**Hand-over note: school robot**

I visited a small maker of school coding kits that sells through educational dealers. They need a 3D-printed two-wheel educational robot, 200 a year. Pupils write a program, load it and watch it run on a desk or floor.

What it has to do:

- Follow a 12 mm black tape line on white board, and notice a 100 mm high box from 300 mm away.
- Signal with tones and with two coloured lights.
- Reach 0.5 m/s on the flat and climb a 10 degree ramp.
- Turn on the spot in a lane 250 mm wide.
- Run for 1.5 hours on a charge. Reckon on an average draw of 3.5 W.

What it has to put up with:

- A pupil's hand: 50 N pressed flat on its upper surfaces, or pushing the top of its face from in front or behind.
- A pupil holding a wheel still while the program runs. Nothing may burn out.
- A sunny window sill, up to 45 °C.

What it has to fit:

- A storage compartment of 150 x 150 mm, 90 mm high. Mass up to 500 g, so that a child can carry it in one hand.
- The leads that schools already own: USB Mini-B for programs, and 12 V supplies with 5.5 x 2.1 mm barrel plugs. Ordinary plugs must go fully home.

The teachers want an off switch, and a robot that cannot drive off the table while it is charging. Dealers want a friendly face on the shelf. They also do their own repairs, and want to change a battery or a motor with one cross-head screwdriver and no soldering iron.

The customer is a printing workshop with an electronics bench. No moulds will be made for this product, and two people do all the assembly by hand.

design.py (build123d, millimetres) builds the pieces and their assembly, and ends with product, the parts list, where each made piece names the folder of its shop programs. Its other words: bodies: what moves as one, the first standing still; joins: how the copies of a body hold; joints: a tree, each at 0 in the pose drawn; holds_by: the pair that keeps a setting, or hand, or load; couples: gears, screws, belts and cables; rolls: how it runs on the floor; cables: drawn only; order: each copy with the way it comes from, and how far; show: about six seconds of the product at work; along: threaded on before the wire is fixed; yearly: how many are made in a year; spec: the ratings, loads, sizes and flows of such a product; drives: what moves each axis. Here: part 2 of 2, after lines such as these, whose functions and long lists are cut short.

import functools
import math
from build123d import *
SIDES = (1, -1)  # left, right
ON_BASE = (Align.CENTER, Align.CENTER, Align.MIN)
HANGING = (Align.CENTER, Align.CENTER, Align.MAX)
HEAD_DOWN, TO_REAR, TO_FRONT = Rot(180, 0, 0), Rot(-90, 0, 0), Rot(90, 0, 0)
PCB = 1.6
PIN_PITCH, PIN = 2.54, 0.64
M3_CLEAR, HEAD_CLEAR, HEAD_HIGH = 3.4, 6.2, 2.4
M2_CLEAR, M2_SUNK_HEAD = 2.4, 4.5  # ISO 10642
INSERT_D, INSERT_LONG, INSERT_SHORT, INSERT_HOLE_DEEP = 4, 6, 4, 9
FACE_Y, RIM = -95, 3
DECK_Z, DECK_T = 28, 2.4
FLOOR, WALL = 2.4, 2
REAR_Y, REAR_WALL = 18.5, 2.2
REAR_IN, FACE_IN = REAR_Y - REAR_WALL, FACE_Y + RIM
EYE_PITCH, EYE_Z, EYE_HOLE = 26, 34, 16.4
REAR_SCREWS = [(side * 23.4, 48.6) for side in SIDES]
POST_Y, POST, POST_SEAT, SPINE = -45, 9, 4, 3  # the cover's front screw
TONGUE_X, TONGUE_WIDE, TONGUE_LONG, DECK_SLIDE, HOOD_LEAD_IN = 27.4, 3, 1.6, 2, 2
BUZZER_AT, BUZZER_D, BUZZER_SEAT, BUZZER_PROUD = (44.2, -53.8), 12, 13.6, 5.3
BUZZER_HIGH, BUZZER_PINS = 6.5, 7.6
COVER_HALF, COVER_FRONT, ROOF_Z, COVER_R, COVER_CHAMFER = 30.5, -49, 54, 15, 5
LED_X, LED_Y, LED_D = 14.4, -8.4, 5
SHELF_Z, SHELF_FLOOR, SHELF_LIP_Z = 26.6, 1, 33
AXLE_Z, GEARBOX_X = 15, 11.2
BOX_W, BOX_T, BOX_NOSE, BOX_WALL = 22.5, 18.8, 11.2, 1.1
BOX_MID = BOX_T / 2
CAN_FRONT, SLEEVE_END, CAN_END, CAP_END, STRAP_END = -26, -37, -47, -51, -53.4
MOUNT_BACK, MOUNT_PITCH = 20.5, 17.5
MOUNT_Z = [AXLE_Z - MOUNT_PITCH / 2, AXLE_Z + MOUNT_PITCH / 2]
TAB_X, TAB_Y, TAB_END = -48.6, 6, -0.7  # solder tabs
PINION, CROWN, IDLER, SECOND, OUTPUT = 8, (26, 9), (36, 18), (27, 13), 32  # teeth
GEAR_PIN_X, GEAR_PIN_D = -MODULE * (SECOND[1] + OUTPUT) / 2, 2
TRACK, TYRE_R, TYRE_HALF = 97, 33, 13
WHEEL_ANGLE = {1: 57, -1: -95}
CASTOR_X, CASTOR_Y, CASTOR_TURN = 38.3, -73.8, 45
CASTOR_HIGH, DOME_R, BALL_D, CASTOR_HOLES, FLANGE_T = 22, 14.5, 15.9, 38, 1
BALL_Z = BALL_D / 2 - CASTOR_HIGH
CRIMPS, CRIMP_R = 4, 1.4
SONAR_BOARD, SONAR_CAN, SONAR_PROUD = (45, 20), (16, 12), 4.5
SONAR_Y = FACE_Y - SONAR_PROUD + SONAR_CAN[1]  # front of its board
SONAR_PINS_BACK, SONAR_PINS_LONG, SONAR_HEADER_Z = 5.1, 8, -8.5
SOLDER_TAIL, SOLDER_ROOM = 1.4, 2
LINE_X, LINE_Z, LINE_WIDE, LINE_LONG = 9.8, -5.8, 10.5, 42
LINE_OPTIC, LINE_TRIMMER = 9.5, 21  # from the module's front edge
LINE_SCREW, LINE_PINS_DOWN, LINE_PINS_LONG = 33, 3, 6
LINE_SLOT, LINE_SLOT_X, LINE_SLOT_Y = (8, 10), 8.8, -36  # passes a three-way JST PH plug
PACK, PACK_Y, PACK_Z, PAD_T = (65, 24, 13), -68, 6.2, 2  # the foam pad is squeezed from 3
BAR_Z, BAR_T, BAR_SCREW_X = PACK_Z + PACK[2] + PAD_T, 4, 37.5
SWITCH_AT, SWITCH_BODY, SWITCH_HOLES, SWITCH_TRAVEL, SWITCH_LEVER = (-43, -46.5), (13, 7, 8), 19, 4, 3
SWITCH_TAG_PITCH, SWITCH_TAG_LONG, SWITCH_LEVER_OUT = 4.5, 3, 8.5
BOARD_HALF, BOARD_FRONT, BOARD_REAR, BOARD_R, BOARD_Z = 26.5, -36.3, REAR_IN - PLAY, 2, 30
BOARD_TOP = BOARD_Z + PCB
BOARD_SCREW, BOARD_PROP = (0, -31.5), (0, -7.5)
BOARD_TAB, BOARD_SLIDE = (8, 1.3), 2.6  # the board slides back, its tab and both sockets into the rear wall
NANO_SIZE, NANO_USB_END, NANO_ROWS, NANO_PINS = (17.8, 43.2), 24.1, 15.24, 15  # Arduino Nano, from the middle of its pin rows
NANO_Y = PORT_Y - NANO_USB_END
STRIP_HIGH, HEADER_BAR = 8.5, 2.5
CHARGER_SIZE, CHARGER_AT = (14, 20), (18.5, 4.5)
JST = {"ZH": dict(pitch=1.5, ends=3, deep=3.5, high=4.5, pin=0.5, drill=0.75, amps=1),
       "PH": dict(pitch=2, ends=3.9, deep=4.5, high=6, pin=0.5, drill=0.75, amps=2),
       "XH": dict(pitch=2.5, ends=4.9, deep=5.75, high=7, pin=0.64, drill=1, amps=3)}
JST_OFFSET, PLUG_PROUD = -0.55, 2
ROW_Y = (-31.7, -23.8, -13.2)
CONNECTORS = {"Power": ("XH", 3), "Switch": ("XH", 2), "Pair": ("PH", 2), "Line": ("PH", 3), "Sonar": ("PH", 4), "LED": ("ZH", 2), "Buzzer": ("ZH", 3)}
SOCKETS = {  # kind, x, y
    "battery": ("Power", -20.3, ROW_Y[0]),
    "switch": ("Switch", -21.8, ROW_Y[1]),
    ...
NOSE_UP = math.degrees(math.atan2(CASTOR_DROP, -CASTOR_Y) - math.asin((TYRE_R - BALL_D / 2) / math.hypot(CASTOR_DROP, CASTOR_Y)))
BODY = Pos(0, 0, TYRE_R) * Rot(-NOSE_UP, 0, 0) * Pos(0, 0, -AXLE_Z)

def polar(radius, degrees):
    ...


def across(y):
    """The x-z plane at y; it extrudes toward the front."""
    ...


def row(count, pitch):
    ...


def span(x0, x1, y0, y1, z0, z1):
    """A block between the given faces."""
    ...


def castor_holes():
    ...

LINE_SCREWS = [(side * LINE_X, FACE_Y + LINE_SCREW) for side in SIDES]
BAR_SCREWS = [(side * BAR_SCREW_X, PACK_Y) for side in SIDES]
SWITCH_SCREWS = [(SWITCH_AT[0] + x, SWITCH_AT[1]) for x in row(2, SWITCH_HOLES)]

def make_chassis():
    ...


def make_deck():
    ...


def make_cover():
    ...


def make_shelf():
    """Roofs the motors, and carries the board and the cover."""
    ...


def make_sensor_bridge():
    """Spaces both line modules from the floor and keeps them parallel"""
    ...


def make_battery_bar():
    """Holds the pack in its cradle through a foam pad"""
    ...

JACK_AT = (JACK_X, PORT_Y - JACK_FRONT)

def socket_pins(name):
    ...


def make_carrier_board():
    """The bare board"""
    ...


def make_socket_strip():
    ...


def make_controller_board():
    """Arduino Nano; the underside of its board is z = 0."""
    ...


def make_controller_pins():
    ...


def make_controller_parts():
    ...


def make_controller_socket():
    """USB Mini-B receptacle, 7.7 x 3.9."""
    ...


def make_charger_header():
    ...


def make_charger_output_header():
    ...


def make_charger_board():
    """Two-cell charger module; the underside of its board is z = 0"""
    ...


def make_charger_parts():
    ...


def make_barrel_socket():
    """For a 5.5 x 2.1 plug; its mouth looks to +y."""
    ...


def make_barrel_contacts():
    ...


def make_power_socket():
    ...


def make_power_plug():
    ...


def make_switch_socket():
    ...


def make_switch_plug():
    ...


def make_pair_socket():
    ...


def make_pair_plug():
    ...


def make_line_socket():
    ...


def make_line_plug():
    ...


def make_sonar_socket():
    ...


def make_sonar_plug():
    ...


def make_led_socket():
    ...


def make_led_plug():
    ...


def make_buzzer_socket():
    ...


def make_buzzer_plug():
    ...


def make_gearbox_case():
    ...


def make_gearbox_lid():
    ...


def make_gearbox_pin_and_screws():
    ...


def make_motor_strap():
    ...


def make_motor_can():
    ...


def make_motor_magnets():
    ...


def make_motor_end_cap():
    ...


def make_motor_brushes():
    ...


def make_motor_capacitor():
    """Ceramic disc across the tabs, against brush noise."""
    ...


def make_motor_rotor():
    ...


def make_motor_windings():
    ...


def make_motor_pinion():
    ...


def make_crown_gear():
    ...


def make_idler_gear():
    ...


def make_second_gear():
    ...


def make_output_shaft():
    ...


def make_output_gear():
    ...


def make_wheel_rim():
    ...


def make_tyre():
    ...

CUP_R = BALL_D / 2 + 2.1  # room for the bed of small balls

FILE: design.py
def make_castor_housing():
    mouth_z = BALL_Z - 4.5
    with BuildPart() as housing:
        with BuildSketch() as flange:
            Circle(DOME_R + 1.5)
            with GridLocations(CASTOR_HOLES, 0, 2, 1):
                Circle(4.3)
            make_hull()
            with GridLocations(CASTOR_HOLES, 0, 2, 1):
                Circle(M3_CLEAR / 2, mode=Mode.SUBTRACT)
        extrude(amount=-FLANGE_T)
        with BuildSketch(Plane.XZ):
            with BuildLine():
                Line((DOME_R, -FLANGE_T), (DOME_R, -7))
                ThreePointArc((DOME_R, -7), (13.9, -11.2), (12, -14.6))
                Line((12, -14.6), (11.4, -14.8))
                ThreePointArc((11.4, -14.8), (9.9, -17.3), (6.8, mouth_z))
                Polyline((6.8, mouth_z), (7.3, mouth_z + 0.8), (CUP_R, -15.8), (CUP_R, BALL_Z), (12.3, BALL_Z + 1),
                         (DOME_R - 0.8, -7), (DOME_R - 0.8, -FLANGE_T), (DOME_R, -FLANGE_T))
            make_face()
        revolve(axis=Axis.Z)
        with Locations((0, 0, -FLANGE_T)), PolarLocations(DOME_R + 0.6, CRIMPS, 180 / CRIMPS):
            Cone(CRIMP_R / 2, CRIMP_R, 1.2, align=HANGING)  # crimps that close the dome on the flange
        # Hard cup behind the ball
        with Locations((0, 0, BALL_Z)):
            Sphere(CUP_R + 0.8, 0, 90, align=None)
            Sphere(CUP_R, 0, 90, align=None, mode=Mode.SUBTRACT)
    return housing.part


def make_castor_bed():
    """The small balls that carry the large one"""
    small = (CUP_R - BALL_D / 2) / 2
    with BuildPart() as bed:
        for rise, count in ((10, 18), (35, 15), (60, 9), (90, 1)):
            radius, z = polar(CUP_R - small, rise)
            with Locations((0, 0, BALL_Z + z)), PolarLocations(radius, count):
                Sphere(small - 0.02)
    return bed.part


def make_castor_ball():
    with BuildPart() as ball:
        with Locations((0, 0, BALL_Z)):
            Sphere(BALL_D / 2)
    return ball.part


# ---------------------------------------------------------------- sensors, signals and supply

def make_sonar_board():
    """HC-SR04; the front of its board is y = 0."""
    with BuildPart() as board:
        with BuildSketch(across(0)):
            Rectangle(*SONAR_BOARD)
            with GridLocations(41, 16.5, 2, 2):
                Circle(0.9, mode=Mode.SUBTRACT)
        extrude(amount=-PCB)
        # Solder joints: the header's in front, the cans' behind
        with Locations(*[Pos(x, 0, SONAR_HEADER_Z) * TO_FRONT for x in row(4, PIN_PITCH)],
                       *[Pos(x + leg, PCB, 0) * TO_REAR for x in row(2, EYE_PITCH) for leg in row(2, 10)]):
            Cone(0.9, 0.4, SOLDER_TAIL, align=ON_BASE)
    return board.part


def make_sonar_parts():
    """Chips, crystal and the angled header"""
    with BuildPart() as parts:
        with Locations(*[(x, PCB, 1) for x in row(3, 14)]):
            Box(4, 1.6, 9, align=(Align.CENTER, Align.MIN, Align.CENTER))
        with BuildSketch(across(0)):
            with Locations((0, 7.2)):
                SlotOverall(10, 4)
        extrude(amount=3.4)
        with Locations((0, PCB, SONAR_HEADER_Z)):
            Box(4 * PIN_PITCH, HEADER_BAR, HEADER_BAR, align=(Align.CENTER, Align.MIN, Align.CENTER))
        for x in row(4, PIN_PITCH):
            add(span(x - PIN / 2, x + PIN / 2, PCB, SONAR_PINS_BACK, SONAR_HEADER_Z - PIN / 2, SONAR_HEADER_Z + PIN / 2))
            with Locations((x, SONAR_PINS_BACK, SONAR_HEADER_Z + PIN / 2)):
                Box(PIN, PIN, SONAR_PINS_LONG, align=HANGING)
    return parts.part


CAN_MOUTH_R = 6.4


def make_sonar_can():
    radius, long = SONAR_CAN[0] / 2, SONAR_CAN[1]
    with BuildPart() as can:
        Cylinder(radius, long, align=ON_BASE)
        fillet(can.edges().group_by(Axis.Z)[-1], 0.6)
        with Locations((0, 0, 2)):
            Cylinder(CAN_MOUTH_R, long, align=ON_BASE, mode=Mode.SUBTRACT)
            Cone(1, 3.4, 4, align=ON_BASE)  # horn on the ceramic disc
    return can.part


def make_sonar_mesh():
    pitch, top = 0.8, SONAR_CAN[1] - 0.4
    with BuildPart() as mesh:
        with Locations((0, 0, 2)):
            Cylinder(CAN_MOUTH_R, top - 2, align=ON_BASE)
            Cylinder(CAN_MOUTH_R - 0.3, top - 2.3, align=ON_BASE, mode=Mode.SUBTRACT)
        with BuildSketch(Plane.XY.offset(top)):
            with Locations(*[(x, y) for x in row(15, pitch) for y in row(15, pitch) if math.hypot(x, y) < CAN_MOUTH_R - 0.7]):
                Rectangle(pitch / 2, pitch / 2)
        extrude(amount=-1, mode=Mode.SUBTRACT)
    return mesh.part


def make_line_board():
    """TCRT5000 tracking module; the middle of its upper front edge is the origin."""
    with BuildPart() as board:
        add(span(-LINE_WIDE / 2, LINE_WIDE / 2, 0, LINE_LONG, -PCB, 0))
        with Locations((0, 4.5)):
            Cylinder(3, 0.2)  # land round the free hole
        with Locations(*[(x, LINE_OPTIC + y) for x in row(2, 5.5) for y in row(2, PIN_PITCH)]):
            Cone(0.8, 0.25, 2, align=ON_BASE)  # solder joints
        with Locations((0, 4.5), (0, LINE_SCREW)):
            Hole(1.6)
    return board.part


def make_line_optic():
    with BuildPart() as optic:
        with Locations((0, LINE_OPTIC, -PCB)):
            Box(10.2, 5.8, 4.6, align=HANGING)
            Box(0.6, 4.4, 7.2, align=HANGING)  # screen between emitter and receiver
            with GridLocations(3.6, 0, 2, 1):
                Cylinder(1.5, 5.6, align=HANGING)
                with Locations((0, 0, -5.6)):
                    Sphere(1.5)
        # Angled header
        add(span(-1.5 * PIN_PITCH, 1.5 * PIN_PITCH, LINE_LONG - HEADER_BAR, LINE_LONG, -PCB, -LINE_PINS_DOWN - 1.2))
        with Locations(*[(x, LINE_LONG, -LINE_PINS_DOWN) for x in row(3, PIN_PITCH)]):
            Box(PIN, LINE_PINS_LONG, PIN, align=(Align.CENTER, Align.MIN, Align.CENTER))
    return optic.part


TRIMMER_X, TRIMMER_LOW = -3, -7.8


def make_line_trimmer():
    with BuildPart() as trimmer:
        with Locations((TRIMMER_X, LINE_TRIMMER, TRIMMER_LOW)):
            Cylinder(4, 3, align=ON_BASE)
            with PolarLocations(2.6, 3):
                Box(0.5, 1.2, -TRIMMER_LOW - PCB, align=ON_BASE)  # legs
    return trimmer.part


def make_line_knob():
    with BuildPart() as knob:
        with Locations((TRIMMER_X, LINE_TRIMMER, TRIMMER_LOW)):
            Cylinder(3.1, 2.2, align=HANGING)
            with Locations((0, 0, -2.2)):
                Box(4, 0.8, 2, mode=Mode.SUBTRACT)
                Box(0.8, 4, 2, mode=Mode.SUBTRACT)
    return knob.part


LEAD_LONG = 4


def make_buzzer():
    with BuildPart() as buzzer:
        Cylinder(BUZZER_D / 2, BUZZER_HIGH, align=ON_BASE)
        fillet(buzzer.edges().group_by(Axis.Z)[-1], 0.3)
        with Locations((0, 0, BUZZER_HIGH)):
            Hole(1.2, 3)
        with GridLocations(0, BUZZER_PINS, 1, 2):
            Cylinder(0.3, LEAD_LONG, align=HANGING)
    return buzzer.part


def make_led():
    with BuildPart() as led:
        Cylinder(2.9, 1, align=ON_BASE)
        Cylinder(LED_D / 2, 6.1, align=ON_BASE)
        with Locations((0, 0, 6.1)):
            Sphere(LED_D / 2)
        with GridLocations(PIN_PITCH, 0, 2, 1):
            Box(0.5, 0.5, LEAD_LONG, align=HANGING)
    return led.part


def make_battery():
    with BuildPart() as pack:
        Box(*PACK, align=ON_BASE)
        fillet(pack.edges(), 2)
    return pack.part


def make_battery_pad():
    with BuildPart() as pad:
        Box(50, 10, PAD_T, align=HANGING)
    return pad.part


def make_switch_body():
    """Panel slide switch; its face lies on z = 0 and the lever points down."""
    with BuildPart() as body:
        with BuildSketch():
            RectangleRounded(SWITCH_HOLES + 4, SWITCH_BODY[1], 1.5)
        extrude(amount=0.6)
        Box(*SWITCH_BODY, align=ON_BASE)
        with GridLocations(SWITCH_HOLES, 0, 2, 1):
            Cylinder(1.6, 2, align=ON_BASE)
            Hole(1)
        Box(SWITCH_LEVER + SWITCH_TRAVEL, SWITCH_LEVER + 0.2, 3, align=ON_BASE, mode=Mode.SUBTRACT)
        with Locations(*[(x, 0, SWITCH_BODY[2]) for x in row(3, SWITCH_TAG_PITCH)]):
            Box(0.5, 2, SWITCH_TAG_LONG, align=ON_BASE)
    return body.part


def make_switch_lever():
    with BuildPart() as lever:
        with Locations((-SWITCH_TRAVEL / 2, 0, -SWITCH_LEVER_OUT)):
            Box(SWITCH_LEVER, SWITCH_LEVER, SWITCH_LEVER_OUT + 2.95, align=ON_BASE)
    return lever.part


# ---------------------------------------------------------------- fasteners

def make_screw(length):
    """ISO 7045 M3, pan head with a cross recess."""
    d, head, high = 3, 5.6, HEAD_HIGH
    with BuildPart() as screw:
        Cylinder(head / 2, high, align=ON_BASE)
        fillet(screw.edges().group_by(Axis.Z)[-1], 0.55 * high)
        Cylinder(d / 2, length, align=HANGING)
        chamfer(screw.edges().group_by(Axis.Z)[0], 0.12 * d)
        for plane in (Plane.XZ, Plane.YZ):
            with BuildSketch(plane):
                Polygon((-0.55 * d, high), (-0.15 * d, 0.3 * high), (0.15 * d, 0.3 * high), (0.55 * d, high), align=None)
            extrude(amount=0.12 * d, both=True, mode=Mode.SUBTRACT)
    return screw.part


def make_switch_screw():
    """ISO 10642 M2 x 5, countersunk."""
    with BuildPart() as screw:
        Cylinder(1, 5, align=HANGING)
        chamfer(screw.edges().group_by(Axis.Z)[0], 0.2)
        Cone(1, M2_SUNK_HEAD / 2, M2_SUNK_HEAD / 2 - 1, align=HANGING)
        with BuildSketch():
            RegularPolygon(0.65, 6, major_radius=False)
        extrude(amount=-0.8, mode=Mode.SUBTRACT)
    return screw.part


def make_insert(length):
    with BuildPart() as insert:
        Cylinder(INSERT_D / 2, length, align=HANGING)
        Hole(1.5)
    return insert.part


# ---------------------------------------------------------------- places

def at(x, y, z):
    """A point of the body frame, in the product's frame."""
    return [round(v, 4) for v in (BODY * Pos(x, y, z)).position]


def way(x, y, z):
    return [round(v, 6) for v in (Rot(-NOSE_UP, 0, 0) * Pos(x, y, z)).position]


def outward(side, x, y=0, z=AXLE_Z):
    """A frame whose z points out of that side, and whose x points to the rear."""
    return BODY * Plane((side * x, y, z), x_dir=(0, 1, 0), z_dir=(side, 0, 0)).location


def meshed(driver_angle, driver_teeth, teeth, toward):
    """The angle at which a gear in the direction toward has its gaps on the driver's teeth."""
    return toward + 180 + 180 / teeth - (driver_angle - toward) * driver_teeth / teeth


def gear_places(side):
    box = outward(side, GEARBOX_X)
    second = meshed(WHEEL_ANGLE[side], OUTPUT, SECOND[1], 180)
    idler = meshed(second, SECOND[0], IDLER[1], 0)
    crown = meshed(idler, IDLER[0], CROWN[1], 180)
    rotor = 180 / PINION - (crown - 180) * CROWN[0] / PINION
    return {"box": box,
            "output": box * Rot(0, 0, WHEEL_ANGLE[side]),
            "second": box * Pos(GEAR_PIN_X, 0) * Rot(0, 0, second),
            "idler": box * Rot(0, 0, idler),
            "crown": box * Pos(GEAR_PIN_X, 0) * Rot(0, 0, crown),
            "rotor": box * Pos(0, 0, BOX_MID) * Rot(rotor, 0, 0) * Pos(0, 0, -BOX_MID)}


def both(key, piece):
    return [gear_places(side)[key] * piece for side in SIDES]


def on_body(places, z, piece, turn=Rot()):
    return [BODY * Pos(x, y, z) * turn * piece for x, y in places]


def sockets_of(kind):
    return [(x, y) for its_kind, x, y in SOCKETS.values() if its_kind == kind]


def on_board(kind, piece):
    return on_body(sockets_of(kind), BOARD_TOP, piece)


WHEELS = [outward(side, TRACK / 2) * Rot(0, 0, WHEEL_ANGLE[side]) for side in SIDES]
CASTORS = [BODY * Pos(side * CASTOR_X, CASTOR_Y) * Rot(0, 0, side * CASTOR_TURN) for side in SIDES]
LINE_MODULES = [(side * LINE_X, FACE_Y) for side in SIDES]
SONAR = BODY * Pos(0, SONAR_Y, EYE_Z)
EYES = [SONAR * Pos(x, 0, 0) * TO_FRONT for x in row(2, EYE_PITCH)]
NANO = BODY * Pos(0, NANO_Y, BOARD_TOP + STRIP_HIGH + HEADER_BAR)
CHARGER = BODY * Pos(*CHARGER_AT, BOARD_TOP + HEADER_BAR)
STRIPS = [(x, NANO_Y) for x in row(2, NANO_ROWS)]
LED_Z = ROOF_Z - WALL - 1
BUZZER_Z = DECK_Z + BUZZER_PROUD - BUZZER_HIGH

if __name__ == "__main__":
    insert, led, short_screw, screw = make_insert(INSERT_LONG), make_led(), make_screw(8), make_screw(10)
    rim, tyre, can, mesh, long_screw = make_wheel_rim(), make_tyre(), make_sonar_can(), make_sonar_mesh(), make_screw(25)
    housing, bed, ball = make_castor_housing(), make_castor_bed(), make_castor_ball()
    assembly = Compound(children=[
        BODY * make_chassis(),  # Chassis-1
        BODY * make_deck(),  # Deck-1
        BODY * make_cover(),  # Cover-1
        BODY * make_shelf(),  # Shelf-1
        BODY * Pos(0, FACE_Y + LINE_SCREW) * make_sensor_bridge(),  # Sensor bridge-1
        BODY * Pos(0, PACK_Y, BAR_Z) * make_battery_bar(),  # Battery bar-1
        BODY * Pos(0, 0, BOARD_Z) * make_carrier_board(),  # Carrier board-1
        *both("box", make_gearbox_case()),  # Gearbox case
        *both("box", make_gearbox_lid()),  # Gearbox lid
        *both("box", make_gearbox_pin_and_screws()),  # Gearbox pin and screws
        *both("box", make_motor_strap()),  # Motor strap
        *both("box", make_motor_can()),  # Motor can
        *both("box", make_motor_magnets()),  # Motor magnets
        *both("box", make_motor_end_cap()),  # Motor end cap
        *both("box", make_motor_brushes()),  # Motor brushes
        *both("box", make_motor_capacitor()),  # Motor capacitor
        *both("rotor", make_motor_rotor()),  # Motor rotor
        *both("rotor", make_motor_windings()),  # Motor windings
        *both("rotor", make_motor_pinion()),  # Motor pinion
        *both("crown", make_crown_gear()),  # Crown gear
        *both("idler", make_idler_gear()),  # Idler gear
        *both("second", make_second_gear()),  # Second gear
        *both("output", make_output_shaft()),  # Output shaft
        *both("output", make_output_gear()),  # Output gear
        *[place * rim for place in WHEELS],  # Wheel rim
        *[place * tyre for place in WHEELS],  # Tyre
        *[place * housing for place in CASTORS],  # Castor housing
        *[place * bed for place in CASTORS],  # Castor bed
        *[place * ball for place in CASTORS],  # Castor ball
        SONAR * make_sonar_board(),  # Sonar board-1
        SONAR * make_sonar_parts(),  # Sonar parts-1
        *[place * can for place in EYES],  # Sonar can
        *[place * mesh for place in EYES],  # Sonar mesh
        *on_body(LINE_MODULES, LINE_Z, make_line_board()),  # Line board
        *on_body(LINE_MODULES, LINE_Z, make_line_optic()),  # Line optic
        *on_body(LINE_MODULES, LINE_Z, make_line_trimmer()),  # Line trimmer
        *on_body(LINE_MODULES, LINE_Z, make_line_knob()),  # Line knob
        BODY * Pos(*BUZZER_AT, BUZZER_Z) * make_buzzer(),  # Buzzer-1
        BODY * Pos(LED_X, LED_Y, LED_Z) * led,  # Blue LED-1
        BODY * Pos(-LED_X, LED_Y, LED_Z) * led,  # Red LED-1
        BODY * Pos(0, PACK_Y, PACK_Z) * make_battery(),  # Battery-1
        BODY * Pos(0, PACK_Y, BAR_Z) * make_battery_pad(),  # Battery pad-1
        BODY * Pos(*SWITCH_AT, FLOOR) * make_switch_body(),  # Switch body-1
        BODY * Pos(*SWITCH_AT, FLOOR) * make_switch_lever(),  # Switch lever-1
        NANO * make_controller_board(),  # Controller board-1
        NANO * make_controller_parts(),  # Controller parts-1
        NANO * make_controller_pins(),  # Controller pins-1
        NANO * make_controller_socket(),  # Controller socket-1
        *on_body(STRIPS, BOARD_TOP, make_socket_strip()),  # Socket strip
        CHARGER * make_charger_board(),  # Charger board-1
        CHARGER * make_charger_parts(),  # Charger parts-1
        CHARGER * make_charger_header(),  # Charger header-1
        CHARGER * make_charger_output_header(),  # Charger output header-1
        BODY * Pos(*JACK_AT, BOARD_TOP) * make_barrel_socket(),  # Barrel socket-1
        BODY * Pos(*JACK_AT, BOARD_TOP) * make_barrel_contacts(),  # Barrel contacts-1
        *on_board("Power", make_power_socket()),  # Power socket
        *on_board("Power", make_power_plug()),  # Power plug
        *on_board("Switch", make_switch_socket()),  # Switch socket
        *on_board("Switch", make_switch_plug()),  # Switch plug
        *on_board("Pair", make_pair_socket()),  # Pair socket
        *on_board("Pair", make_pair_plug()),  # Pair plug
        *on_board("Line", make_line_socket()),  # Line socket
        *on_board("Line", make_line_plug()),  # Line plug
        *on_board("Sonar", make_sonar_socket()),  # Sonar socket
        *on_board("Sonar", make_sonar_plug()),  # Sonar plug
        *on_board("LED", make_led_socket()),  # LED socket
        *on_board("LED", make_led_plug()),  # LED plug
        *on_board("Buzzer", make_buzzer_socket()),  # Buzzer socket
        *on_board("Buzzer", make_buzzer_plug()),  # Buzzer plug
        *[outward(side, GEARBOX_X + BOX_T, -MOUNT_BACK, z) * long_screw for side in SIDES for z in MOUNT_Z],  # Motor screw
        *on_body(castor_holes(), -FLANGE_T, short_screw, HEAD_DOWN),  # Castor screw
        *on_body(LINE_SCREWS, LINE_Z - PCB, make_screw(12), HEAD_DOWN),  # Line screw
        *on_body(SWITCH_SCREWS, 0, make_switch_screw(), HEAD_DOWN),  # Switch screw
        *on_body(BAR_SCREWS, BAR_Z + BAR_T - HEAD_HIGH, short_screw),  # Bar screw
        BODY * Pos(*BOARD_SCREW, BOARD_TOP) * screw,  # Board screw-1
        *[BODY * Pos(x, REAR_Y, z) * TO_REAR * screw for x, z in REAR_SCREWS],  # Cover screw
        BODY * Pos(0, POST_Y, POST_SEAT) * HEAD_DOWN * make_screw(30),  # Front screw-1
        *on_body(BAR_SCREWS, BAR_Z, insert),  # Insert
        *on_body([BOARD_SCREW], SHELF_Z, insert),  # Insert
        *on_body(castor_holes(), 0, insert, HEAD_DOWN),  # Insert
        *[outward(side, GEARBOX_X, -MOUNT_BACK, z) * insert for side in SIDES for z in MOUNT_Z],  # Insert
        *[BODY * Pos(x, REAR_IN, z) * TO_REAR * insert for x, z in REAR_SCREWS],  # Insert
        *on_body([(0, POST_Y)], DECK_Z, insert, HEAD_DOWN),  # Insert
        *on_body(LINE_SCREWS, 0, make_insert(INSERT_SHORT), HEAD_DOWN),  # Short insert
    ])


# ---------------------------------------------------------------- wiring

SIGNAL_WIRE, WIRE, POWER_WIRE = 0.9, 1.1, 1.4  # 28, 26 and 22 AWG over the insulation
RIBBON = 1
# Each lead is soldered to its unit's tabs, legs or pins, and ends in one keyed plug. The heat-shrink sleeves are left out


def wire(colour, d, corners):
    """One core through straight runs, each corner rounded to three diameters or more."""
    points, bend = [Vector(c) for c in corners], 3.2 * d
    runs = [(b - a).normalized() for a, b in zip(points, points[1:])]
    through = [(points[0], runs[0])]
    for corner, before, after in zip(points[1:], runs, runs[1:]):
        reach = bend * math.tan(math.radians(before.get_angle(after)) / 2)
        through += [(corner - before * reach, before), (corner + after * reach, after)]
    through.append((points[-1], runs[-1]))
    return {"d": d, "finish": f"{colour} plastic", "through": [["body", at(*point), way(*run)] for point, run in through]}


def into_plug(name, n, z):
    """The last two corners of a core that drops from height z into way n of a plug."""
    x, y = socket_pins(name)[n]
    series = CONNECTORS[SOCKETS[name][0]][0]
    return [(x, y, z), (x, y, BOARD_TOP + JST[series]["high"] + PLUG_PROUD)]


def harness():
    cores, arch = [], BOARD_TOP + 12
    # Ultrasonic module: round the left end of the battery, and over the shoulder of the left motor
    foot = EYE_Z + SONAR_HEADER_Z + PIN / 2 - SONAR_PINS_LONG
    for n, (colour, pin) in enumerate(zip(("red", "yellow", "green", "black"), row(4, PIN_PITCH))):
        z, y, rise = 11.4 + n * RIBBON, -45 + n * RIBBON, socket_pins("sonar")[n][0]
        cores.append(wire(colour, SIGNAL_WIRE, [(pin, SONAR_Y + SONAR_PINS_BACK, foot), (pin, SONAR_Y + SONAR_PINS_BACK, z), (11, -84.6, z), (35, -84.6, z),
                                                (43, -74, z), (43, -63, z), (34, y - 1, z + 5), (27, y, 24.1), (rise, y, 31), (rise, -41, arch),
                                                *into_plug("sonar", n, arch)]))
    for side, name in zip(SIDES, ("left", "right")):
        # Line module: through the floor slot
        z = LINE_Z - LINE_PINS_DOWN
        for n, (colour, pin, x) in enumerate(zip(("black", "red", "white"), row(3, PIN_PITCH), row(3, RIBBON))):
            start, x = side * LINE_X + pin, side * LINE_SLOT_X + x
            cores.append(wire(colour, SIGNAL_WIRE, [(start, FACE_Y + LINE_LONG + LINE_PINS_LONG, z), (start, -39, z), (x, -39, 6), (x, -39, 30),
                                                    (socket_pins(f"{name} line")[n][0], -39, arch), *into_plug(f"{name} line", n, arch)]))
        # Motor: from its two tabs, over the line plug
        for n, (colour, z, x, y) in enumerate((("red", AXLE_Z - TAB_Y, 5.5, -43.6), ("black", AXLE_Z + TAB_Y, 6.9, -44.6))):
            pin = n if side > 0 else 1 - n
            cores.append(wire(colour, WIRE, [(side * (GEARBOX_X + TAB_END), TAB_X, z), (side * x, TAB_X + 1, z), (side * x, y, 29),
                                             (side * (x + 7), y, arch + 2), *into_plug(f"{name} motor", pin, arch + 2)]))
        # LED: 70 to 90 mm of lead in a loop under the roof, so that the cover can be lifted
        plug = "blue LED" if side > 0 else "red LED"
        for n, (colour, step) in enumerate(zip(("black", "red"), row(2, PIN_PITCH))):
            x, rear, high, inner = side * LED_X + step, 2.4 + n * side, 48.8 + (n - side) * RIBBON, side * 3 - n * RIBBON
            cores.append(wire(colour, SIGNAL_WIRE, [(x, LED_Y, LED_Z - LEAD_LONG), (x, LED_Y, 41.5), (x, rear, 41.5), (x, rear, high), (inner, rear, high),
                                                    (inner, ROW_Y[2], high), *into_plug(plug, n, high)]))
    # Buzzer: over the shoulder of the left motor, outside the ultrasonic lead; the plug's middle way is empty
    for colour, pin, y, rise, n in zip(("black", "red"), row(2, BUZZER_PINS), (-41, -40), (25, 26.2), (0, 2)):
        x, start = BUZZER_AT[0], BUZZER_AT[1] + pin
        cores.append(wire(colour, SIGNAL_WIRE, [(x, start, BUZZER_Z - LEAD_LONG), (x, start, 17), (35, y - 1.2, 19), (28.4, y - 0.2, 23), (rise, y + 0.6, 30),
                                                (rise, y + 0.6, arch + 1.4), *into_plug("buzzer", n, arch + 1.4)]))
    # Switch and battery: over the shoulder of the right motor
    for n, (tag, y, rise) in enumerate(((0, -39.6, -26.3), (SWITCH_TAG_PITCH, -41.1, -24.7))):
        x, z = SWITCH_AT[0] + tag, FLOOR + SWITCH_BODY[2] + SWITCH_TAG_LONG
        cores.append(wire("red", POWER_WIRE, [(x, SWITCH_AT[1], z), (x, SWITCH_AT[1], 21 - n), (-28.6, y - 0.6, 22.8), (rise, y + 0.6, 30),
                                              (rise, y + 0.6, arch + 3.6), *into_plug("switch", n, arch + 3.6)]))
    for n, (colour, d) in enumerate((("red", POWER_WIRE), ("white", SIGNAL_WIRE), ("black", POWER_WIRE))):  # plus, thermistor, minus
        z, y, rise = 11.6 + 1.5 * n, -42.8 - 1.2 * n, socket_pins("battery")[n][0]
        cores.append(wire(colour, d, [(-PACK[0] / 2, PACK_Y + 8, z), (-38.5, PACK_Y + 8, z + 1), (-35, y - 5, z + 4.5), (-27.4, y, 23.9),
                                      (rise, y, 31), (rise, -42, arch + 1.6), *into_plug("battery", n, arch + 1.6)]))
    return cores


# ---------------------------------------------------------------- product

def copies(name, count, first=1):
    return [f"{name}-{n}" for n in range(first, first + count)]


def printed(folder):
    return {"folder": folder, "material": "PETG", "finish": "#96989d plastic"}


def unit(bought, parts):
    return {name: {"bought": bought, "material": material, "finish": finish, "grams": grams} for name, (material, finish, grams) in parts.items()}


# The capacitor is soldered on together with the leads, but is listed with the motor
GEARMOTOR = unit("TT gear motor with gearbox 1:48, 3-6 V, 200 rpm, 1 A stalled, steel shaft on both sides, brushed, suppressed by 100 nF", {
    "Gearbox case": ("ABS", "#e8bd2a plastic", 3.6), "Gearbox lid": ("ABS", "#e8bd2a plastic", 3.2),
    "Gearbox pin and screws": ("steel", "zinc steel", 1.3), "Motor strap": ("PC", "clear", 0.4),
    "Motor can": ("steel", "zinc steel", 6.5), "Motor magnets": ("ferrite", "dark grey plastic", 3.6),
    "Motor end cap": ("nylon", "black plastic", 0.8), "Motor brushes": ("phosphor bronze", "copper", 0.1),
    "Motor capacitor": ("ceramic", "#b8762c plastic", 0.1),
    "Motor rotor": ("steel", "steel", 4.6), "Motor windings": ("copper", "copper", 2), "Motor pinion": ("acetal", "white plastic", 0.1),
    "Crown gear": ("acetal", "white plastic", 0.4), "Idler gear": ("acetal", "white plastic", 0.7),
    "Second gear": ("acetal", "white plastic", 0.6), "Output shaft": ("steel", "steel", 6),
    "Output gear": ("acetal", "white plastic", 0.8)})
GEARMOTOR["Motor strap"]["flexible"] = True
WHEEL = unit("TT wheel 65 x 26, five spokes, rubber tyre", {"Wheel rim": ("ABS", "#e8bd2a plastic", 14), "Tyre": ("rubber", "black rubber", 19)})
CASTOR = unit("ball castor CY-15A, 15.9 steel ball, oval flange, 10 kg", {
    "Castor housing": ("zinc steel", "zinc steel", 17), "Castor bed": ("bearing steel", "chrome", 1.6), "Castor ball": ("bearing steel", "chrome", 16.4)})
SONAR_MODULE = unit("ultrasonic range sensor module HC-SR04, 5 V 15 mA", {
    "Sonar board": ("FR4", "#1c4f9c plastic", 2.7), "Sonar parts": ("PBT", "black plastic", 1.4),
    "Sonar can": ("aluminium", "aluminium", 2), "Sonar mesh": ("nylon", "black plastic", 0.2)})
LINE_MODULE = unit("infrared line sensor module TCRT5000 with trimmer, 5 V 20 mA", {
    "Line board": ("FR4", "#30343c plastic", 1.4), "Line optic": ("PC", "black plastic", 0.7),
    "Line trimmer": ("nylon", "#34508c plastic", 0.3), "Line knob": ("nylon", "white plastic", 0.1)})

CONTROLLER = unit("controller module Arduino Nano, ATmega328P, USB Mini-B, 7-12 V in", {
    "Controller board": ("FR4", "#1c4f9c plastic", 2.4), "Controller parts": ("PBT", "black plastic", 1.9),
    "Controller pins": ("brass", "brass", 1.1), "Controller socket": ("steel", "nickel", 0.8)})
CHARGER_MODULE = unit("lithium charger module for two cells, 12 V in, 8.4 V 0.4 A out, with cut-off and thermistor input", {
    "Charger board": ("FR4", "#1c4f9c plastic", 0.9), "Charger parts": ("PBT", "black plastic", 0.7)})
BARREL = unit("barrel socket DC-005 for a 5.5 x 2.1 plug, 24 V 2.5 A", {
    "Barrel socket": ("PBT", "black plastic", 1.2), "Barrel contacts": ("brass", "nickel", 0.4)})
SWITCH = unit("panel slide switch SPDT, 3 A 30 V DC, 4 mm travel, lever 8.5", {
    "Switch body": ("zinc steel", "zinc steel", 2), "Switch lever": ("acetal", "black plastic", 0.2)})
SWITCH["Switch body"]["threads"] = [{"male": False, "d": 2, "pitch": 0.4, "from": [x, 0, 0], "to": [x, 0, 2]} for x in row(2, SWITCH_HOLES)]
# Sockets, plugs and headers are each one piece with their metal contacts
ALL_SOCKETS, ALL_PLUGS = ([c for kind in CONNECTORS for c in copies(f"{kind} {half}", len(sockets_of(kind)))] for half in ("socket", "plug"))
CHARGER_HEADER_COPIES = ["Charger header-1", "Charger output header-1"]
UP, DOWN, REARWARD = way(0, 0, 1), way(0, 0, -1), way(0, 1, 0)


def put(names, direction, travel):
    return {"put": names, "from": direction, "travel": travel}


def whole(module, n):
    return [f"{name}-{n}" for name in module]


def drive_train(side, name, n):
    """Bodies, joints and couples of one side, from the wheel back to the rotor."""
    middle = side * (GEARBOX_X + BOX_MID)
    bodies = {"wheel": ["Output shaft", "Output gear", "Wheel rim", "Tyre"], "second gear": ["Second gear"], "idler gear": ["Idler gear"], "crown gear": ["Crown gear"],
              "rotor": ["Motor rotor", "Motor windings", "Motor pinion"], "castor": ["Castor ball"]}
    # The castor's ball rolls in every direction; its hinge is the straight run
    axes = {"wheel": (at(side * TRACK / 2, 0, AXLE_Z), [1, 0, 0]), "second gear": (at(middle, GEAR_PIN_X, AXLE_Z), [1, 0, 0]),
            "idler gear": (at(middle, 0, AXLE_Z), [1, 0, 0]), "crown gear": (at(middle, GEAR_PIN_X, AXLE_Z), [1, 0, 0]),
            "rotor": (at(middle, CAN_FRONT, AXLE_Z), REARWARD), "castor": (at(side * CASTOR_X, CASTOR_Y, BALL_Z), [1, 0, 0])}
    stages = [("second gear", "wheel", -OUTPUT / SECOND[1], "Second gear", "Output gear"),
              ("idler gear", "second gear", -SECOND[0] / IDLER[1], "Idler gear", "Second gear"),
              ("crown gear", "idler gear", -IDLER[0] / CROWN[1], "Crown gear", "Idler gear"),
              ("rotor", "crown gear", -side * CROWN[0] / PINION, "Motor pinion", "Crown gear")]
    return {"bodies": {f"{name} {key}": [f"{piece}-{n}" for piece in pieces] for key, pieces in bodies.items()},
            "joints": [{"name": f"{name} {key}", "type": "hinge", "on": "body", "moves": f"{name} {key}", "at": point, "axis": axis}
                       for key, (point, axis) in axes.items()],
            "couples": [{"follows": f"{name} {follower}", "drive": f"{name} {driver}", "ratio": ratio, "between": [f"{a}-{n}", f"{b}-{n}"]}
                        for follower, driver, ratio, a, b in stages]}


LEFT, RIGHT = drive_train(1, "left", 1), drive_train(-1, "right", 2)

product = {
    "name": "Two-wheel printed teaching robot",
    "yearly": 200,
    "pieces": {
        "Chassis": printed("chassis"), "Deck": printed("deck"), "Cover": printed("cover"), "Shelf": printed("shelf"),
        "Sensor bridge": printed("sensor_bridge"), "Battery bar": printed("battery_bar"),
        "Carrier board": {"folder": "carrier_board", "material": "FR4", "finish": "green plastic"},
        **GEARMOTOR, **WHEEL, **CASTOR, **SONAR_MODULE, **LINE_MODULE, **CONTROLLER, **CHARGER_MODULE, **BARREL, **SWITCH,
        **{f"{kind} {half}": {"bought": f"JST {series} {half}, {ways} ways, keyed, {JST[series]['amps']} A",
                              "material": "nylon", "finish": "white plastic", "grams": 0.1 * ways}
           for kind, (series, ways) in CONNECTORS.items() for half in ("socket", "plug")},
        "Socket strip": {"bought": "female header connector 1x15 with spring contacts, 2.54 mm pitch, 8.5 mm high",
                         "material": "PBT", "finish": "black plastic", "grams": 0.7},
        "Charger header": {"bought": "male header connector 1x2, 2.54 mm pitch, 3 A", "material": "PBT", "finish": "black plastic", "grams": 0.1},
        "Charger output header": {"bought": "male header connector 1x3, 2.54 mm pitch, 3 A", "material": "PBT", "finish": "black plastic", "grams": 0.1},
        "Buzzer": {"bought": "magnetic buzzer 12 x 6.5, 5 V 30 mA", "material": "PBT", "finish": "black plastic", "grams": 1.4},
        "Blue LED": {"bought": "LED 5", "finish": "#1668d0 plastic"},
        "Red LED": {"bought": "LED 5", "finish": "#e0283a plastic"},
        "Battery": {"bought": "lithium polymer battery 2S, 7.4 V 0.85 Ah, 3 A, with protection board, balancer and thermistor on a third lead",
                    "material": "foil pouch", "finish": "#2a62b8 plastic", "grams": 45},
        "Battery pad": {"bought": "self-adhesive foam pad 50 x 10 x 3", "material": "foam", "finish": "black rubber", "grams": 0.1},
        "Motor screw": {"bought": "ISO7045 M3x25"}, "Castor screw": {"bought": "ISO7045 M3x8"}, "Line screw": {"bought": "ISO7045 M3x12"},
        "Switch screw": {"bought": "ISO10642 M2x5"}, "Bar screw": {"bought": "ISO7045 M3x8"}, "Front screw": {"bought": "ISO7045 M3x30"},
        **{f"{name} screw": {"bought": "ISO7045 M3x10"} for name in ("Board", "Cover")},
        "Insert": {"bought": "INSERT M3x6"}, "Short insert": {"bought": "INSERT M3x4"},
    },
    "bodies": {"body": ["Chassis-1"], **LEFT["bodies"], **RIGHT["bodies"], "switch lever": ["Switch lever-1"]},
    "joins": [
        # The inserts are knurled and melted into their holes, not pressed cold
        *[[c, "Chassis-1", "press"] for c in copies("Insert", 11) + copies("Short insert", 2)], *[[c, "Cover-1", "press"] for c in copies("Insert", 3, 12)],
        *[[f"Wheel rim-{n}", f"Output shaft-{n}", "press"] for n in (1, 2)],
        *[[c, "Carrier board-1", "solder"] for c in (*ALL_SOCKETS, *copies("Socket strip", 2), "Barrel contacts-1")],
        *[[c, board, "solder"] for c in CHARGER_HEADER_COPIES for board in ("Carrier board-1", "Charger board-1")],
        ["Charger parts-1", "Charger board-1", "solder"],
        # Plugs and controller pull out by hand: spring contacts and the housings' friction hold them
        *[[plug, socket, "press"] for plug, socket in zip(ALL_PLUGS, ALL_SOCKETS)],
        *[["Controller pins-1", c, "press"] for c in copies("Socket strip", 2)],
        ["Buzzer-1", "Deck-1", "glue"], ["Blue LED-1", "Cover-1", "glue"], ["Red LED-1", "Cover-1", "glue"], ["Battery pad-1", "Battery bar-1", "glue"],
    ],
    "joints": [*LEFT["joints"], *RIGHT["joints"],
               {"name": "power switch", "type": "slide", "on": "body", "moves": "switch lever", "at": at(*SWITCH_AT, FLOOR), "axis": [1, 0, 0],
                "range": [0, SWITCH_TRAVEL], "holds_by": ["Switch lever-1", "Switch body-1"]}],
    "couples": [*LEFT["couples"], *RIGHT["couples"]],
    "drives": [{"joint": f"{name} wheel", "by": [f"Motor can-{n}", f"Motor rotor-{n}"], "rated": 0.02, "peak": 0.022, "speed": 1200}
               for n, name in ((1, "left"), (2, "right"))],
    "rolls": {"along": [0, -1, 0],
              "wheels": [["left wheel", "Tyre-1"], ["right wheel", "Tyre-2"], ["left castor", "Castor ball-1"], ["right castor", "Castor ball-2"]]},
    # Rails  Pack 7.4 V, 8.4 V full, 3 A: J2 > resettable fuse F1 (holds 1.5 A, opens at 3 A) > J3 and the slide switch > Q2 > VSYS;
    #            0.8 A at rated torque, at most 1 A with both motors at their limit on a low pack; the switch always cuts the drives
    #        VM 6.2 V, 2 A: step-down converter U2 from VSYS. Bridge, shunt and fuse have 1.5 ohms, so an idling motor (0.16 A) gets 6 V,
    #            and no program can give it more
    #        5 V, 0.15 A: the controller's regulator, from VSYS through D2, or USB
    #        Charge 12 V, 0.4 A: barrel socket J1 > D1 > charger module on J10 and J11 > F1 > pack. The pack's thermistor reaches the charger
    #            by J2 and J11. A plug in J1 opens its contact and with it Q2: the charge ends unloaded, and the robot can't drive off on its lead
    # Motors left J4, right J5: DRV8848, 1 A lasting and 2 A peak each, which chops at 0.4 A, set by resistors; no brakes or encoders
    #        A held motor gets no more than that; resettable fuses F2 and F3 (hold 0.4 A, open at 0.8 A) stand behind the limit
    # Inputs ultrasonic module J9 (5 V, trigger, echo, ground); line modules J7, J8 (ground, 5 V, signal)
    # Outputs buzzer J6 through transistor Q1; blue LED D4 and red LED D5, each on its own socket and through 330 ohms
    "cables": harness(),
    # Each unit goes in with its leads on, and these are laid as it goes in
    "order": [
        {"put": ["Chassis-1"]},
        put(copies("Insert", 3), UP, 60),
        *[put(copies("Insert", 2, first), [side, 0, 0], 55) for side, first in zip(SIDES, (8, 10))],
        put(copies("Insert", 4, 4) + copies("Short insert", 2), DOWN, 20),
        *[step for n, side in ((1, 1), (2, -1)) for step in (put(whole(GEARMOTOR, n), UP, 60), put(copies("Motor screw", 2, 2 * n - 1), [side, 0, 0], 40))],
        *[put(whole(CASTOR, n), DOWN, 20) for n in (1, 2)],
        put(copies("Castor screw", 4), DOWN, 30),
        put(["Sensor bridge-1"], DOWN, 30),
        *[put(whole(LINE_MODULE, n), DOWN, 30) for n in (1, 2)],
        put(copies("Line screw", 2), DOWN, 30),
        put(whole(SWITCH, 1), UP, 60),
        put(copies("Switch screw", 2), DOWN, 30),
        {"put": [*whole(SONAR_MODULE, 1), "Sonar can-2", "Sonar mesh-2"], "path": [way(0, 10, 0), way(0, 0, 50)]},
        put(["Battery-1"], UP, 55),
        {"group": "bar", "steps": [{"put": ["Battery bar-1"]}, put(["Battery pad-1"], DOWN, 10)]},
        put(["@bar"], UP, 40),
        put(copies("Bar screw", 2), UP, 45),
        put(["Shelf-1"], UP, 35),
        {"group": "board", "steps": [{"put": ["Carrier board-1"]}, put(ALL_SOCKETS + copies("Socket strip", 2), UP, 15),
                                     put(CHARGER_HEADER_COPIES, UP, 15), put(whole(CHARGER_MODULE, 1), UP, 15), put(whole(BARREL, 1), UP, 15),
                                     put(whole(CONTROLLER, 1), UP, 25)]},
        {"put": ["@board"], "path": [way(0, -BOARD_SLIDE, 0), way(0, 0, 35)]},
        put(["Board screw-1"], UP, 35),
        {"group": "deck", "steps": [{"put": ["Deck-1"]}, put(["Buzzer-1"], UP, 20)]},
        {"put": ["@deck"], "path": [way(0, DECK_SLIDE, 0), way(0, 0, 45)]},
        put(ALL_PLUGS, UP, 25),
        {"group": "cover", "steps": [{"put": ["Cover-1"]}, put(copies("Insert", 2, 12), REARWARD, 15), put(["Insert-14"], DOWN, 15),
                                     put(["Blue LED-1", "Red LED-1"], DOWN, 35)]},
        put(["@cover"], UP, 35),
        put(copies("Cover screw", 2), REARWARD, 30),
        put(["Front screw-1"], DOWN, 50),
        *[put(whole(WHEEL, n), [side, 0, 0], 35) for n, side in ((1, 1), (2, -1))],
    ],
    "show": [{"move": {"power switch": SWITCH_TRAVEL}, "seconds": 0.4}, {"light": True, "seconds": 0.6},
             {"move": {"roll": 220}, "seconds": 2.6}, {"move": {"roll": 0}, "seconds": 2.4}],
    "spec": {"size": [123, 132, 78], "grams": 455, "volts": 7.4, "watts": 3.5, "run_hours": 1.5,
             "loads": [  # a pupil's hand on the roof, on the deck and at an ear
                 {"on": "Cover-1", "newtons": 50, "way": [0, 0, -1], "at": at(0, -30, ROOF_Z)},
                 {"on": "Deck-1", "newtons": 50, "way": [0, 0, -1], "at": at(-40, -60, DECK_Z)},
                 {"on": "Chassis-1", "newtons": 50, "way": [0, -1, 0], "at": at(24, FACE_IN, 51)}]},
}
